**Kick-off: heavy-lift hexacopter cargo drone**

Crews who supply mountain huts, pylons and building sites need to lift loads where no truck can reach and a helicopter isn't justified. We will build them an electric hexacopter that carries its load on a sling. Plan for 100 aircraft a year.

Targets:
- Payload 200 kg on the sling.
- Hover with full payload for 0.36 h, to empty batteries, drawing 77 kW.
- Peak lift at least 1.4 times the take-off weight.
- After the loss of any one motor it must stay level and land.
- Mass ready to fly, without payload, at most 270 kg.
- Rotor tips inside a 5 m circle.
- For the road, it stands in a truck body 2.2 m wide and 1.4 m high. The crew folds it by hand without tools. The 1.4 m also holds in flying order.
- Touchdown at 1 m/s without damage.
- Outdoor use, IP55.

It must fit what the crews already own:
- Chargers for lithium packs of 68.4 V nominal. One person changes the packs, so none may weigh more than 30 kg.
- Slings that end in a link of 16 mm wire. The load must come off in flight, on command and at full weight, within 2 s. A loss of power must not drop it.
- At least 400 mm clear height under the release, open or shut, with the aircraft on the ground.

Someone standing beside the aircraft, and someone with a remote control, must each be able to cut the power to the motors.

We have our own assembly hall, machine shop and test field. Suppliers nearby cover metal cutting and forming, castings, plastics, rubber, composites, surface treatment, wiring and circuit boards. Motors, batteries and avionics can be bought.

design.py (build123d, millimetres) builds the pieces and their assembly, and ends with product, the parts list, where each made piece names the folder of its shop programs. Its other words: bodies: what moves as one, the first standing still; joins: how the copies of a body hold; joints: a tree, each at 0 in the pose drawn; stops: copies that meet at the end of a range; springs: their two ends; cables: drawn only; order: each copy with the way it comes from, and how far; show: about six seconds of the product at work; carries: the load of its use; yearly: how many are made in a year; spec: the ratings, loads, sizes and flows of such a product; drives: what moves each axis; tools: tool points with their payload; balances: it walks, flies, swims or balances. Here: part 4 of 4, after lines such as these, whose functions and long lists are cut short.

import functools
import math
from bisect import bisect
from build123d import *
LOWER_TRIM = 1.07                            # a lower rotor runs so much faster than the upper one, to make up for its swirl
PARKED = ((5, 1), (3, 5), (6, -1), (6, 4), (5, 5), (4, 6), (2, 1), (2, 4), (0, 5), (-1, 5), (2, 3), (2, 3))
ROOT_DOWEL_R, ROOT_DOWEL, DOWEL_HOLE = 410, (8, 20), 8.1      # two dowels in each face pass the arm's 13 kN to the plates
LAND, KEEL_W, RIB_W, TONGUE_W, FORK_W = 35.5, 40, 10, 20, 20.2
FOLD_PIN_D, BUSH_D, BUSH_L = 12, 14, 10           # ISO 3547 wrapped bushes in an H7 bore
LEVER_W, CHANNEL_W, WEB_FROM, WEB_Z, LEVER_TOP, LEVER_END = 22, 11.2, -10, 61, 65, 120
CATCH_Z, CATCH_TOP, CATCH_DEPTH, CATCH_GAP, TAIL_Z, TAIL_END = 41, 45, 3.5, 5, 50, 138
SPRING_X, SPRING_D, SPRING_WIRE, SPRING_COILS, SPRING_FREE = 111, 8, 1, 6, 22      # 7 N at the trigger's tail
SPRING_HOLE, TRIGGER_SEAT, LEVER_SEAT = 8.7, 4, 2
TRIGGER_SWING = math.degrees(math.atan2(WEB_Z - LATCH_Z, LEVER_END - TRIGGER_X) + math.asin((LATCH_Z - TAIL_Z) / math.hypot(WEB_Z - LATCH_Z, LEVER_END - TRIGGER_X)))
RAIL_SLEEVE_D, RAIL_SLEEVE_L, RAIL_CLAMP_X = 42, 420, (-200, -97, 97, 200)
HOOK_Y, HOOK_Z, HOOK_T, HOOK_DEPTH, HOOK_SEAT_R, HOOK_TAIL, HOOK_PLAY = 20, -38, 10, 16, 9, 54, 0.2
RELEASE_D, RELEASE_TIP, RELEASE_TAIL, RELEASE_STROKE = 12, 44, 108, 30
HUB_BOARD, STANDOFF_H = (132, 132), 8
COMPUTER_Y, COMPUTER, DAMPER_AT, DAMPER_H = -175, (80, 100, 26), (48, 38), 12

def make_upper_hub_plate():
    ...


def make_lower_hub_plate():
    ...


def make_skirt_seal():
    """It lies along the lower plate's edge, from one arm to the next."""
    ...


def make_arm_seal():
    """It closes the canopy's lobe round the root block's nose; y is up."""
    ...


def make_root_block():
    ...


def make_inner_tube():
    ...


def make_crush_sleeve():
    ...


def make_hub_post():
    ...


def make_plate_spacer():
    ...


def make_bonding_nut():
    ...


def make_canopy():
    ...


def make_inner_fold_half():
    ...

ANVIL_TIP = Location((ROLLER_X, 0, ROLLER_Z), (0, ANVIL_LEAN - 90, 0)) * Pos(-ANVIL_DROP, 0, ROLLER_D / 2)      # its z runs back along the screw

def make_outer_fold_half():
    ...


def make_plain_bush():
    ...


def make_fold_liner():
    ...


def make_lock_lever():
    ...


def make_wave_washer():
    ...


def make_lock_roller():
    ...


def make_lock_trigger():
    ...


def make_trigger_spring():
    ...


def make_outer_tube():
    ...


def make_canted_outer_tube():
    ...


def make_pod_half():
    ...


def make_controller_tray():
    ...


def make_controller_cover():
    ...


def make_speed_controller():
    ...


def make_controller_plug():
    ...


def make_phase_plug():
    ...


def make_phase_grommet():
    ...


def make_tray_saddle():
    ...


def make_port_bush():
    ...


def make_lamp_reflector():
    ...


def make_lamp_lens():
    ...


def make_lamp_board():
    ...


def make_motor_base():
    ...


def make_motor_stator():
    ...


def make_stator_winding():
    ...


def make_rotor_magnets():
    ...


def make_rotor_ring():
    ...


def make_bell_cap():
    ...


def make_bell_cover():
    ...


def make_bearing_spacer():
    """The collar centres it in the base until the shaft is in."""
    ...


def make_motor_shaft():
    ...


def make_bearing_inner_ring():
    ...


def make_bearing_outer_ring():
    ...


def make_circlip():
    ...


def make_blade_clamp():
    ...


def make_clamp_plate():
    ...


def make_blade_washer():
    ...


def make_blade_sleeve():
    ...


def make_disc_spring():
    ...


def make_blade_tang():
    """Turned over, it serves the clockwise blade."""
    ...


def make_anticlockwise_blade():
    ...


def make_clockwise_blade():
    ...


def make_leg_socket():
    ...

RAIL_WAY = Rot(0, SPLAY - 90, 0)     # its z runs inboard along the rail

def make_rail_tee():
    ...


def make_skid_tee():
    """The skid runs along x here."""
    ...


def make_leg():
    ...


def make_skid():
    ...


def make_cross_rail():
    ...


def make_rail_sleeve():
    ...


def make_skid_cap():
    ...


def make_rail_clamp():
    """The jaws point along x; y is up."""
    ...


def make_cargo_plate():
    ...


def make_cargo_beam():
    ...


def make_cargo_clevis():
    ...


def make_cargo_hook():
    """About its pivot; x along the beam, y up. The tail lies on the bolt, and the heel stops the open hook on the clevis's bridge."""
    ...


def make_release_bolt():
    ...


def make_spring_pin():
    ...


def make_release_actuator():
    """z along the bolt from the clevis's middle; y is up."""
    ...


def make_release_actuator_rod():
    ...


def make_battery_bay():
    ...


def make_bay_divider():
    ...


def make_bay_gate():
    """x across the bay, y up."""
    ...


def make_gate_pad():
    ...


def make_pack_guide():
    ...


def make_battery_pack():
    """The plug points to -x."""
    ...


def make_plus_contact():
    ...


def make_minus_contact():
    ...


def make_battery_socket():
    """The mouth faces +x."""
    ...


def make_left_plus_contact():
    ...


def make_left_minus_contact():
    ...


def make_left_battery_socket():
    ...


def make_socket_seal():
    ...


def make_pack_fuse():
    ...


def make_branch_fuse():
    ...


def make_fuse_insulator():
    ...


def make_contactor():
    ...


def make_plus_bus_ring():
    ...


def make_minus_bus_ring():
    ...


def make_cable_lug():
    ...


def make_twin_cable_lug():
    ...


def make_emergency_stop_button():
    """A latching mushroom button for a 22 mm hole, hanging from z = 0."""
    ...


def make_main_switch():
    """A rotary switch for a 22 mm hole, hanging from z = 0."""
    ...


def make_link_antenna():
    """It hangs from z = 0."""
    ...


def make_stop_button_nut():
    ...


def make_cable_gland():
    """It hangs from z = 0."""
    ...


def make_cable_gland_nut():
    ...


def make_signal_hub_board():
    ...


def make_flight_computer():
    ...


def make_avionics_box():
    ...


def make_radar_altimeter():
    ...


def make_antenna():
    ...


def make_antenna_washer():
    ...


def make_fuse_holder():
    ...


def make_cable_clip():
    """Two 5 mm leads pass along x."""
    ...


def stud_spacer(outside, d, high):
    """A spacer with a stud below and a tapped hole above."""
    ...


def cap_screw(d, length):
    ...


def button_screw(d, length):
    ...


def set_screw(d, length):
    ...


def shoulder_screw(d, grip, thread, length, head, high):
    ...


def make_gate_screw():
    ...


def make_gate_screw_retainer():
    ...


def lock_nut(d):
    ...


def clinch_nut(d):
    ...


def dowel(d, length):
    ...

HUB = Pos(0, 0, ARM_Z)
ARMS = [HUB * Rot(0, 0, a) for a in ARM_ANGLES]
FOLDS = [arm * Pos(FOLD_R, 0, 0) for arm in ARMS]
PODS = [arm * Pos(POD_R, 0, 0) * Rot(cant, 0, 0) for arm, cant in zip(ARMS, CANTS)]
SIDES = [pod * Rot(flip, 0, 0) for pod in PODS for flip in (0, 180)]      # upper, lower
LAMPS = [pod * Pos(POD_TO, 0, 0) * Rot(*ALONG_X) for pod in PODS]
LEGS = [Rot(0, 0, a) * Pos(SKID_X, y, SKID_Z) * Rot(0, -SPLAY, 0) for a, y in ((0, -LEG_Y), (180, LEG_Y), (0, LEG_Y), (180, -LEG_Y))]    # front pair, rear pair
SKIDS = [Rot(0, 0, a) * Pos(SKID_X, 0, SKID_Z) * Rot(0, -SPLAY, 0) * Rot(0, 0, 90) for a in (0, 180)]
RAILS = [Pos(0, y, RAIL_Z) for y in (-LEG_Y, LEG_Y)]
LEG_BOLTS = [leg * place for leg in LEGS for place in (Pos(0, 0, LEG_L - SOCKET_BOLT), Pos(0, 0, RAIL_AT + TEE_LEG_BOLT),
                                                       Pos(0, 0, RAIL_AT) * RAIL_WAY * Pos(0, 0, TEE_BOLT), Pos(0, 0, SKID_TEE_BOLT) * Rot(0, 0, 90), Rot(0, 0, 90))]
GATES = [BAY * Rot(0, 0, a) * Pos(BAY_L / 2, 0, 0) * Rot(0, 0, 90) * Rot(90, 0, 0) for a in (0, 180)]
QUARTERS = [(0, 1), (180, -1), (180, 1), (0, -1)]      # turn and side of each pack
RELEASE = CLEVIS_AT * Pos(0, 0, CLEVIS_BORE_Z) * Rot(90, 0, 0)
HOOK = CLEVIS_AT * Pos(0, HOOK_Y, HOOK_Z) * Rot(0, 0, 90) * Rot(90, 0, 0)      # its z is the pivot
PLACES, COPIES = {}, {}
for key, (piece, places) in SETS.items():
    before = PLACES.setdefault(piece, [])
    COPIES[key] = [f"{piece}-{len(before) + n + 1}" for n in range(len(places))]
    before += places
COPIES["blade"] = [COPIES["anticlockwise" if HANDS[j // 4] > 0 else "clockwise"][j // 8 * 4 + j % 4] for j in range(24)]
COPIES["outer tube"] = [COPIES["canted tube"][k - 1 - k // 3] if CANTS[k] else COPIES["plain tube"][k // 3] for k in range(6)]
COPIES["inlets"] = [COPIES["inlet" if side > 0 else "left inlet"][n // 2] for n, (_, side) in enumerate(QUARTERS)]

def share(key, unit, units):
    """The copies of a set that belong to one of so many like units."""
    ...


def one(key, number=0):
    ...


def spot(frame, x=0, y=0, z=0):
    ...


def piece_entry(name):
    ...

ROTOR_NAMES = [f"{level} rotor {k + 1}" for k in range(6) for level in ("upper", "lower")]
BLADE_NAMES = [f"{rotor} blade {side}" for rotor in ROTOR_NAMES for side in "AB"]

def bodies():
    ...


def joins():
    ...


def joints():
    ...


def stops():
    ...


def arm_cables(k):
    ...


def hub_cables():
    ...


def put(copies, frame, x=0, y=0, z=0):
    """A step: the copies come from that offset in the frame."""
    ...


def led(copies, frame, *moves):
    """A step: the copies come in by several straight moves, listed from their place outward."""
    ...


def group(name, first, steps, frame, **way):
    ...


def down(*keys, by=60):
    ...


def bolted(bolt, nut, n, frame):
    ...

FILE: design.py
def hub_steps():
    steps = [{"put": COPIES["lower plate"]}]
    for k, arm in enumerate(ARMS):
        dowels = [put(share("root dowel", 2 * k + n, 12), arm, z=z) for n, z in enumerate((30, -30))]
        steps += group(f"root {k + 1}", one("root", k),
                       [*dowels, put(one("inner tube", k), arm, x=160), put(one("crush", k), arm, x=-70), *bolted("root bolt", "root nut", k, arm)], arm, z=100)
    steps += [*down("spacer"), *down("lower screw", "guide", by=-30), *down("guide screw")]
    steps += [put([one(hand + key, n) for key in ("inlet", "plus contact", "minus contact")], HUB, z=-100) for hand in ("", "left ") for n in range(2)]
    steps += [put(seal, Rot(0, 0, a), x=20) for seal, (a, _) in zip(COPIES["inlet seal"], QUARTERS)]
    steps += [*down("inlet screw"), *down("stop", "switch", "gland", "link antenna", by=-50), *down("stop nut", "switch nut", "gland nut", "link nut")]
    nuts = [put(share("gate nut", n, 2), gate, z=-15) for n, gate in enumerate(GATES)]
    fittings = [*down("bay nut", by=-15), *nuts, *down("runner", "divider", by=300), *down("runner screw", "divider foot", by=-30), put(COPIES["clip"], HUB, y=-20)]
    steps += group("bay", one("bay"), fittings, HUB, z=-100)
    steps += down("bay screw", "divider head", "contactor", "contactor screw", "fuse", "fuse screw")
    for pole in ("minus", "plus"):
        steps += group(f"{pole} bus", one(f"{pole} bus"), down(f"{pole} nut", by=-20), HUB, z=60)
    return steps + down("bus screw", "insulator", "branch fuse", "branch screw", "twin lug", "lug", "lug screw")


def deck_steps():
    """The upper plate closes the hub before any arm hangs on it."""
    steps = group("deck", one("upper plate"), down("post", by=-20), HUB, z=120) + down("upper screw")
    for k, arm in enumerate(ARMS):
        steps += [put(one("skirt seal", k), arm * Rot(0, 0, 30), x=30)]
    return steps + [put(one("arm seal", k), arm, x=300) for k, arm in enumerate(ARMS)]


def landing_steps():
    hook = [put(bush, RELEASE, z=z) for bush, z in zip(COPIES["clevis bush"], (-20, 30))]
    hook += [*group("hook", one("hook"), [put(one("hook bush"), HOOK, z=-20)], HUB, z=-50), put(one("hook pin"), HOOK, z=70), put(one("hook nut"), HOOK, z=-25)]
    steps = [*down("beam", by=-50), *down("beam bolt"), *group("clevis", one("clevis"), hook, HUB, z=-50), *down("clevis bolt", by=80), *down("radar", by=-30), *down("radar screw")]
    for n, rail in enumerate(RAILS):
        inner = [put(one("sleeve", n), rail, x=600), *[put(one("rail clamp", 4 * n + c), rail, x=math.copysign(260, RAIL_CLAMP_X[c])) for c in (1, 0, 2, 3)]]
        for m in (2 * n, 2 * n + 1):
            leg = LEGS[m]
            inner += [put(one("rail tee", m), leg * RAIL_WAY, z=-80), put(one("leg", m), leg, z=-450),
                      put(one("socket", m), leg, z=80), put(one("skid tee", m), leg, z=-70)]
            inner += [step for b in range(5 * m, 5 * m + 4) for step in bolted("leg bolt", "leg nut", b, LEG_BOLTS[b])]
        steps += group(f"leg frame {n + 1}", one("rail", n), inner, HUB, z=-60)
    steps += [put(one("release bolt"), RELEASE, z=70), put([one("actuator"), one("rod")], RELEASE, z=30), put(one("release pin"), RELEASE, x=30), *down("actuator screw", by=80)]
    steps += [*down("cargo screw"), put(COPIES["skid"], HUB, y=800), *[step for b in range(4, 20, 5) for step in bolted("leg bolt", "leg nut", b, LEG_BOLTS[b])]]
    steps += [put(one("cap", 2 * n + c), skid, x=way) for n, skid in enumerate(SKIDS) for c, way in enumerate((-70, 70))]
    return group("landing frame", one("cargo plate"), steps, HUB, z=-350) + down("socket screw")


def arm_steps(k):
    fold, pod = FOLDS[k], PODS[k]
    steps = [put(one("inner half", k), fold, x=100), put(one("inner liner", k), fold, x=30),
             put(one("inner locator", k), fold, z=30), put(share("inner pinch", k, 6), fold, y=40)]
    fittings = [put(one("bush", 2 * k), fold, y=-30), put(one("bush", 2 * k + 1), fold, y=30), *[put(one(key, k), fold * way, z=30) for key, way in (("outer liner", Rot(0, -90, 0)), ("anvil", ANVIL_TIP))]]
    steps += group(f"outer half {k + 1}", one("outer half", k), fittings, fold, x=60)
    steps += [*bolted("fold pin", "fold nut", k, fold), put(one("outer tube", k), fold, x=100),
              put(one("outer locator", k), fold, z=30), put(share("outer pinch", k, 6), fold, y=40)]
    pins = share("latch pin", k, 6)
    latch = [put(one("roller", k), fold, z=-30), put(one("spring", k), fold, z=-30), put(one("trigger", k), fold, z=-30), put(pins[1:], fold, y=30)]
    steps += [{"group": f"latch {k + 1}", "steps": [{"put": [one("lever", k)]}, *latch]},
              led(f"@latch {k + 1}", fold, (4, 0, 0), (0, 0, 40)), put(share("wave washer", k, 6), fold, x=-30), put(pins[0], fold, y=30)]
    lamp = [put(one("lamp board", k), LAMPS[k], z=40), put(share("lamp screw", k, 6), LAMPS[k], z=40), put(one("lens", k), LAMPS[k], z=40)]
    steps += group(f"lamp {k + 1}", one("reflector", k), lamp, pod, x=40)
    both = (2 * k, 2 * k + 1)
    steps += [*[put(one("pod half", i), SIDES[i], z=50) for i in both], put(one("pod locator", k), pod, z=40),
              *[put(share("pod screw", i, 12), SIDES[i], z=60) for i in both]]
    return steps + [step for i in both for step in drive_steps(i)]


def drive_steps(i):
    side = SIDES[i]
    def add_on(key, z=60):
        return put(share(key, i, 12), side, z=z)
    def bearing(n, z):
        return put([one("outer ring", 2 * i + n), one("inner ring", 2 * i + n)], side, z=z)
    controller = [put(share("grommet", i, 12), side, x=10), *[add_on(key, -40) for key in ("module", "power plug", "tray", "cover screw")]]
    steps = [add_on("saddle"), add_on("port bush"), *group(f"controller {i + 1}", one("cover", i), controller, side, z=50),
             add_on("tongue screw"), add_on("saddle screw")]
    rotor = group(f"rotor {i + 1}", one("bell", i), [add_on("shaft", -30), add_on("rotor ring", -70), add_on("magnets", -70)], side, z=70)
    motor = [put([one("core", i), one("winding", i)], side, z=60), bearing(1, 30), add_on("bearing spacer", -50), bearing(0, -30), *rotor, add_on("circlip", -20)]
    steps += [*group(f"motor {i + 1}", one("base", i), motor, side, z=40), add_on("base screw", 90), led(share("phase plug", i, 12), side, (25, 0, 0), (0, 120, 0))]
    washers = share("washer", i, 12)
    steps += [add_on("bell cover"), add_on("clamp"), add_on("blade sleeve"), put(washers[::2], side, z=40)]
    for j in (2 * i, 2 * i + 1):     # the blade is not put on its tang but moulded round it
        steps += group(f"blade {j + 1}", one("tang", j), [put(one("blade", j), side, z=20)], side, z=60)
    return steps + [put(washers[1::2], side, z=40), *map(add_on, ("disc spring", "clamp plate", "rotor screw", "blade screw"))]


def closing_steps():
    steps = down("standoff", "hub board", "board screw", "damper", "computer", "computer screw", "converter", "radio", "receiver", "stop receiver", "holder", "box screw", "arm clip")
    steps += group("canopy", one("canopy"), [*down("antenna"), *down("antenna washer", "antenna nut", "bonding nut", by=-120)],
                   HUB, z=180) + down("canopy screw", by=-110)
    steps += [led(one("pack", n), Rot(0, 0, a), (340, 0, 0), (0, 0, -150), (1300, 0, 0)) for n, (a, _) in enumerate(QUARTERS)]
    for n, gate in enumerate(GATES):
        screws = [put(pair, gate, z=20) for pair in zip(share("retainer", n, 2), share("gate screw", n, 2))]
        steps += group(f"gate {n + 1}", one("gate", n), [put(share("gate pad", n, 2), gate, z=-20), *screws], gate, z=30)
    return steps


def order():
    return hub_steps() + landing_steps() + deck_steps() + [step for k in range(6) for step in arm_steps(k)] + closing_steps()


def show():
    def all_six(name, value):
        return {f"{name} {k + 1}": value for k in range(6)}
    def running(angle):
        return {name: round(angle * LOWER_TRIM) if i % 2 else angle for i, name in enumerate(ROTOR_NAMES)}
    stowed = {name: (84 - PARKED[j // 2][1]) * (-1) ** j - PARKED[j // 2][0] for j, name in enumerate(BLADE_NAMES)}
    return [
        {"move": running(1080), "light": True, "seconds": 1.8, "steady": True},
        {"move": running(1800) | {"cargo release": RELEASE_STROKE}, "seconds": 1.2, "steady": True},
        {"move": dict.fromkeys(ROTOR_NAMES, 2160) | {"cargo hook": 90}, "seconds": 0.6, "steady": True},
        {"move": stowed | all_six("trigger", TRIGGER_SWING), "seconds": 1},
        {"move": all_six("lever", 90), "seconds": 0.5},
        {"move": all_six("fold", 90), "seconds": 1.5},
    ]


def copies(name, shape):
    return [place * shape for place in PLACES[name]]


if __name__ == "__main__":
    assembly = Compound(children=[
        *copies("Lower hub plate", make_lower_hub_plate()),  # Lower hub plate
        *copies("Upper hub plate", make_upper_hub_plate()),  # Upper hub plate
        *copies("Root block", make_root_block()),  # Root block
        *copies("Inner tube", make_inner_tube()),  # Inner tube
        *copies("Crush sleeve", make_crush_sleeve()),  # Crush sleeve
        *copies("Cap screw M6x80", cap_screw(6, 80)),  # Cap screw M6x80
        *copies("Lock nut M6", lock_nut(6)),  # Lock nut M6
        *copies("Root dowel", dowel(*ROOT_DOWEL)),  # Root dowel
        *copies("Hub post", make_hub_post()),  # Hub post
        *copies("Plate spacer", make_plate_spacer()),  # Plate spacer
        *copies("Cap screw M6x16, thread lock", cap_screw(6, 16)),  # Cap screw M6x16, thread lock
        *copies("Canopy", make_canopy()),  # Canopy
        *copies("Bonding nut", make_bonding_nut()),  # Bonding nut
        *copies("Cap screw M6x100, thread lock", cap_screw(6, 100)),  # Cap screw M6x100, thread lock
        *copies("Antenna", make_antenna()),  # Antenna
        *copies("Antenna washer", make_antenna_washer()),  # Antenna washer
        *copies("Thin nut M12, thread lock", lock_nut(12)),  # Thin nut M12, thread lock
        *copies("Inner fold half", make_inner_fold_half()),  # Inner fold half
        *copies("Outer fold half", make_outer_fold_half()),  # Outer fold half
        *copies("Plain bush", make_plain_bush()),  # Plain bush
        *copies("Fold pin", shoulder_screw(FOLD_PIN_D, KEEL_W, 10, 16, 18, 9)),  # Fold pin
        *copies("Lock nut M10", lock_nut(10)),  # Lock nut M10
        *copies("Cap screw M5x20, thread lock", cap_screw(5, 20)),  # Cap screw M5x20, thread lock
        *copies("Button screw M5x8, thread lock", button_screw(5, 8)),  # Button screw M5x8, thread lock
        *copies("Fold liner", make_fold_liner()),  # Fold liner
        *copies("Set screw M6x16, nylon patch", set_screw(6, 16)),  # Set screw M6x16, nylon patch
        *copies("Lock lever", make_lock_lever()),  # Lock lever
        *copies("Lock roller", make_lock_roller()),  # Lock roller
        *copies("Lock trigger", make_lock_trigger()),  # Lock trigger
        *copies("Trigger spring", make_trigger_spring()),  # Trigger spring
        *copies("Dowel pin 6x22", dowel(6, 22)),  # Dowel pin 6x22
        *copies("Outer tube", make_outer_tube()),  # Outer tube
        *copies("Canted outer tube", make_canted_outer_tube()),  # Canted outer tube
        *copies("Pod half", make_pod_half()),  # Pod half
        *copies("Cap screw M6x25, thread lock", cap_screw(6, 25)),  # Cap screw M6x25, thread lock
        *copies("Button screw M5x16, thread lock", button_screw(5, 16)),  # Button screw M5x16, thread lock
        *copies("Controller tray", make_controller_tray()),  # Controller tray
        *copies("Controller cover", make_controller_cover()),  # Controller cover
        *copies("Speed controller", make_speed_controller()),  # Speed controller
        *copies("Phase grommet", make_phase_grommet()),  # Phase grommet
        *copies("Button screw M4x12, nylon patch", button_screw(4, 12)),  # Button screw M4x12, nylon patch
        *copies("Button screw M5x12, thread lock", button_screw(5, 12)),  # Button screw M5x12, thread lock
        *copies("Tray saddle", make_tray_saddle()),  # Tray saddle
        *copies("Port bush", make_port_bush()),  # Port bush
        *copies("Lamp reflector", make_lamp_reflector()),  # Lamp reflector
        *copies("Lamp board", make_lamp_board()),  # Lamp board
        *copies("Button screw M3x6, thread lock", button_screw(3, 6)),  # Button screw M3x6, thread lock
        *copies("Lamp lens", make_lamp_lens()),  # Lamp lens
        *copies("Motor base", make_motor_base()),  # Motor base
        *copies("Cap screw M8x20, thread lock", cap_screw(8, 20)),  # Cap screw M8x20, thread lock
        *copies("Motor stator", make_motor_stator()),  # Motor stator
        *copies("Stator winding", make_stator_winding()),  # Stator winding
        *copies("Bearing outer ring", make_bearing_outer_ring()),  # Bearing outer ring
        *copies("Bearing inner ring", make_bearing_inner_ring()),  # Bearing inner ring
        *copies("Motor shaft", make_motor_shaft()),  # Motor shaft
        *copies("Circlip", make_circlip()),  # Circlip
        *copies("Bell cap", make_bell_cap()),  # Bell cap
        *copies("Rotor ring", make_rotor_ring()),  # Rotor ring
        *copies("Rotor magnets", make_rotor_magnets()),  # Rotor magnets
        *copies("Blade clamp", make_blade_clamp()),  # Blade clamp
        *copies("Clamp plate", make_clamp_plate()),  # Clamp plate
        *copies("Button screw M6x45, thread lock", button_screw(6, 45)),  # Button screw M6x45, thread lock
        *copies("Button screw M8x30, thread lock", button_screw(8, 30)),  # Button screw M8x30, thread lock
        *copies("Blade washer", make_blade_washer()),  # Blade washer
        *copies("Blade sleeve", make_blade_sleeve()),  # Blade sleeve
        *copies("Disc spring", make_disc_spring()),  # Disc spring
        *copies("Blade tang", make_blade_tang()),  # Blade tang
        *copies("Clockwise blade", make_clockwise_blade()),  # Clockwise blade
        *copies("Anticlockwise blade", make_anticlockwise_blade()),  # Anticlockwise blade
        *copies("Leg", make_leg()),  # Leg
        *copies("Leg socket", make_leg_socket()),  # Leg socket
        *copies("Rail tee", make_rail_tee()),  # Rail tee
        *copies("Skid tee", make_skid_tee()),  # Skid tee
        *copies("Cap screw M5x45", cap_screw(5, 45)),  # Cap screw M5x45
        *copies("Lock nut M5", lock_nut(5)),  # Lock nut M5
        *copies("Skid", make_skid()),  # Skid
        *copies("Skid cap", make_skid_cap()),  # Skid cap
        *copies("Cross rail", make_cross_rail()),  # Cross rail
        *copies("Rail sleeve", make_rail_sleeve()),  # Rail sleeve
        *copies("Rail clamp", make_rail_clamp()),  # Rail clamp
        *copies("Cargo plate", make_cargo_plate()),  # Cargo plate
        *copies("Cap screw M6x30, thread lock", cap_screw(6, 30)),  # Cap screw M6x30, thread lock
        *copies("Cargo beam", make_cargo_beam()),  # Cargo beam
        *copies("Cap screw M8x55, thread lock", cap_screw(8, 55)),  # Cap screw M8x55, thread lock
        *copies("Cargo clevis", make_cargo_clevis()),  # Cargo clevis
        *copies("Release bolt", make_release_bolt()),  # Release bolt
        *copies("Spring pin", make_spring_pin()),  # Spring pin
        *copies("Release actuator", make_release_actuator()),  # Release actuator
        *copies("Release actuator rod", make_release_actuator_rod()),  # Release actuator rod
        *copies("Cap screw M5x55, thread lock", cap_screw(5, 55)),  # Cap screw M5x55, thread lock
        *copies("Radar altimeter", make_radar_altimeter()),  # Radar altimeter
        *copies("Battery bay", make_battery_bay()),  # Battery bay
        *copies("Clinch nut M6", clinch_nut(6)),  # Clinch nut M6
        *copies("Cap screw M6x12, thread lock", cap_screw(6, 12)),  # Cap screw M6x12, thread lock
        *copies("Bay divider", make_bay_divider()),  # Bay divider
        *copies("Bay gate", make_bay_gate()),  # Bay gate
        *copies("Gate pad", make_gate_pad()),  # Gate pad
        *copies("Clinch nut M5", clinch_nut(5)),  # Clinch nut M5
        *copies("Pack guide", make_pack_guide()),  # Pack guide
        *copies("Button screw M4x14, nylon patch", button_screw(4, 14)),  # Button screw M4x14, nylon patch
        *copies("Battery pack", make_battery_pack()),  # Battery pack
        *copies("Battery socket", make_battery_socket()),  # Battery socket
        *copies("Plus contact", make_plus_contact()),  # Plus contact
        *copies("Minus contact", make_minus_contact()),  # Minus contact
        *copies("Socket seal", make_socket_seal()),  # Socket seal
        *copies("Contactor", make_contactor()),  # Contactor
        *copies("Pack fuse", make_pack_fuse()),  # Pack fuse
        *copies("Button screw M8x16, thread lock", button_screw(8, 16)),  # Button screw M8x16, thread lock
        *copies("Minus bus ring", make_minus_bus_ring()),  # Minus bus ring
        *copies("Plus bus ring", make_plus_bus_ring()),  # Plus bus ring
        *copies("Twin cable lug", make_twin_cable_lug()),  # Twin cable lug
        *copies("Emergency stop button", make_emergency_stop_button()),  # Emergency stop button
        *copies("Stop button nut", make_stop_button_nut()),  # Stop button nut
        *copies("Cable gland", make_cable_gland()),  # Cable gland
        *copies("Cable gland nut", make_cable_gland_nut()),  # Cable gland nut
        *copies("Board standoff", stud_spacer(5.5, 3, STANDOFF_H)),  # Board standoff
        *copies("Signal hub board", make_signal_hub_board()),  # Signal hub board
        *copies("Rubber mount", stud_spacer(12, 4, DAMPER_H)),  # Rubber mount
        *copies("Flight computer", make_flight_computer()),  # Flight computer
        *copies("Button screw M4x8, nylon patch", button_screw(4, 8)),  # Button screw M4x8, nylon patch

        *copies("Converter", make_avionics_box()),  # Converter
        *copies("Radio", make_avionics_box()),  # Radio
        *copies("RTK receiver", make_avionics_box()),  # RTK receiver
        *copies("Fuse holder", make_fuse_holder()),  # Fuse holder
        *copies("Cable clip", make_cable_clip()),  # Cable clip
        *copies("Skirt seal", make_skirt_seal()),  # Skirt seal
        *copies("Arm seal", make_arm_seal()),  # Arm seal
        *copies("Wave washer", make_wave_washer()),  # Wave washer
        *copies("Controller plug", make_controller_plug()),  # Controller plug
        *copies("Phase plug", make_phase_plug()),  # Phase plug
        *copies("Bearing spacer", make_bearing_spacer()),  # Bearing spacer
        *copies("Bell cover", make_bell_cover()),  # Bell cover
        *copies("Cargo hook", make_cargo_hook()),  # Cargo hook
        *copies("Gate screw", make_gate_screw()),  # Gate screw
        *copies("Gate screw retainer", make_gate_screw_retainer()),  # Gate screw retainer
        *copies("Left battery socket", make_left_battery_socket()),  # Left battery socket
        *copies("Left plus contact", make_left_plus_contact()),  # Left plus contact
        *copies("Left minus contact", make_left_minus_contact()),  # Left minus contact
        *copies("Fuse insulator", make_fuse_insulator()),  # Fuse insulator
        *copies("Branch fuse", make_branch_fuse()),  # Branch fuse
        *copies("Cable lug", make_cable_lug()),  # Cable lug
        *copies("Main switch", make_main_switch()),  # Main switch
        *copies("Link antenna", make_link_antenna()),  # Link antenna
        *copies("Main switch nut", make_stop_button_nut()),  # Main switch nut
        *copies("Stop receiver", make_avionics_box()),  # Stop receiver
        *copies("Button screw M4x10, nylon patch", button_screw(4, 10)),  # Button screw M4x10, nylon patch
    ])

product = {
    "name": "Heavy-lift hexacopter cargo drone",
    "yearly": 100,
    "pieces": {name: piece_entry(name) for name in PLACES},
    "bodies": bodies(),
    "joins": joins(),
    "joints": joints(),
    "stops": stops(),
    "springs": [{"copy": one("spring", k), "from": [f"trigger {k + 1}", spot(fold, SPRING_X, 0, TAIL_Z - TRIGGER_SEAT)],
                 "to": [f"lever {k + 1}", spot(fold, SPRING_X, 0, WEB_Z + LEVER_SEAT)]} for k, fold in enumerate(FOLDS)],
    "drives": [{"joint": name, "by": [one("core", i), one("magnets", i)], "rated": 27, "peak": 46, "speed": 15600} for i, name in enumerate(ROTOR_NAMES)]
    + [{"joint": "cargo release", "by": [one("actuator"), one("rod")], "rated": 750, "peak": 750, "speed": 30}],
    "tools": [{"on": one("hook"), "at": spot(HOOK, -HOOK_Y), "payload_kg": 200}],
    "carries": [{"on": [one("hook")], "newtons": 1962}],
    "balances": True,
    # Main rail: four packs of 68.4 V, 280 A each in hover and 680 A for seconds, each through its 700 A socket, 500 A fuse and 700 A contactor to the bus rings.
    # Each speed controller: a 200 A fuse and two 25 mm2 leads from the rings (93 A in hover, 227 A for seconds), its own shielded throttle line
    # from the flight computer, and three phase leads to its motor; all end in plugs. No brakes, no encoders.
    # The computer asks each lower controller for LOWER_TRIM times the upper one's speed, so that both motors of a pod bear the same torque and current.
    # 12 V: two separate rails, each with a converter that is fed through a 5 A fuse from a rear pack, ahead of its contactor.
    # Rail A, 2 A: the flight computer and the close coils. Rail B, 5.5 A: the computer's second input, and through resettable fuses lamps, radar and release.
    # Main switch: on, standby, off. In standby and off, two contacts in parallel with the stop button's trip the contactors, so that bus and sockets are dead
    # before the rails are. In off, two more close and turn both converters off; a broken lead leaves them running.
    # The contactors latch, so they stay shut through a reset, a loose plug or a dead rail. The computer reads each pack's BMS on CAN 2, and closes the packs
    # one by one if their voltages agree. CAN 1 joins only the computer and the radar, and the release has a servo line of its own.
    # Stop: the button, or the stop receiver while the rotors turn, closes both ends of the trip coils' circuit (fed by either rail) and breaks the release's supply.
    # Radio and RTK receiver hang on the flight computer. Coaxial leads reach the two GNSS antennas, the radio's two and the stop receiver's one.
    "cables": [lead for k in range(6) for lead in arm_cables(k)] + hub_cables(),
    # The leads are no steps of the order: each arm's ready-made harness is laid in the hub with its lugs, and its plugs are drawn out through the tubes
    "order": order(),
    "show": show(),
    # Foam seals close the hub against the canopy, the liners close the locked folds, the boards are varnished, and the motors drain.
    "spec": {"grams": 220000, "volts": 68.4, "watts": 77000, "run_hours": 0.36, "ip": 55, "use": "aircraft, outdoor", "rpm": 2000},
}
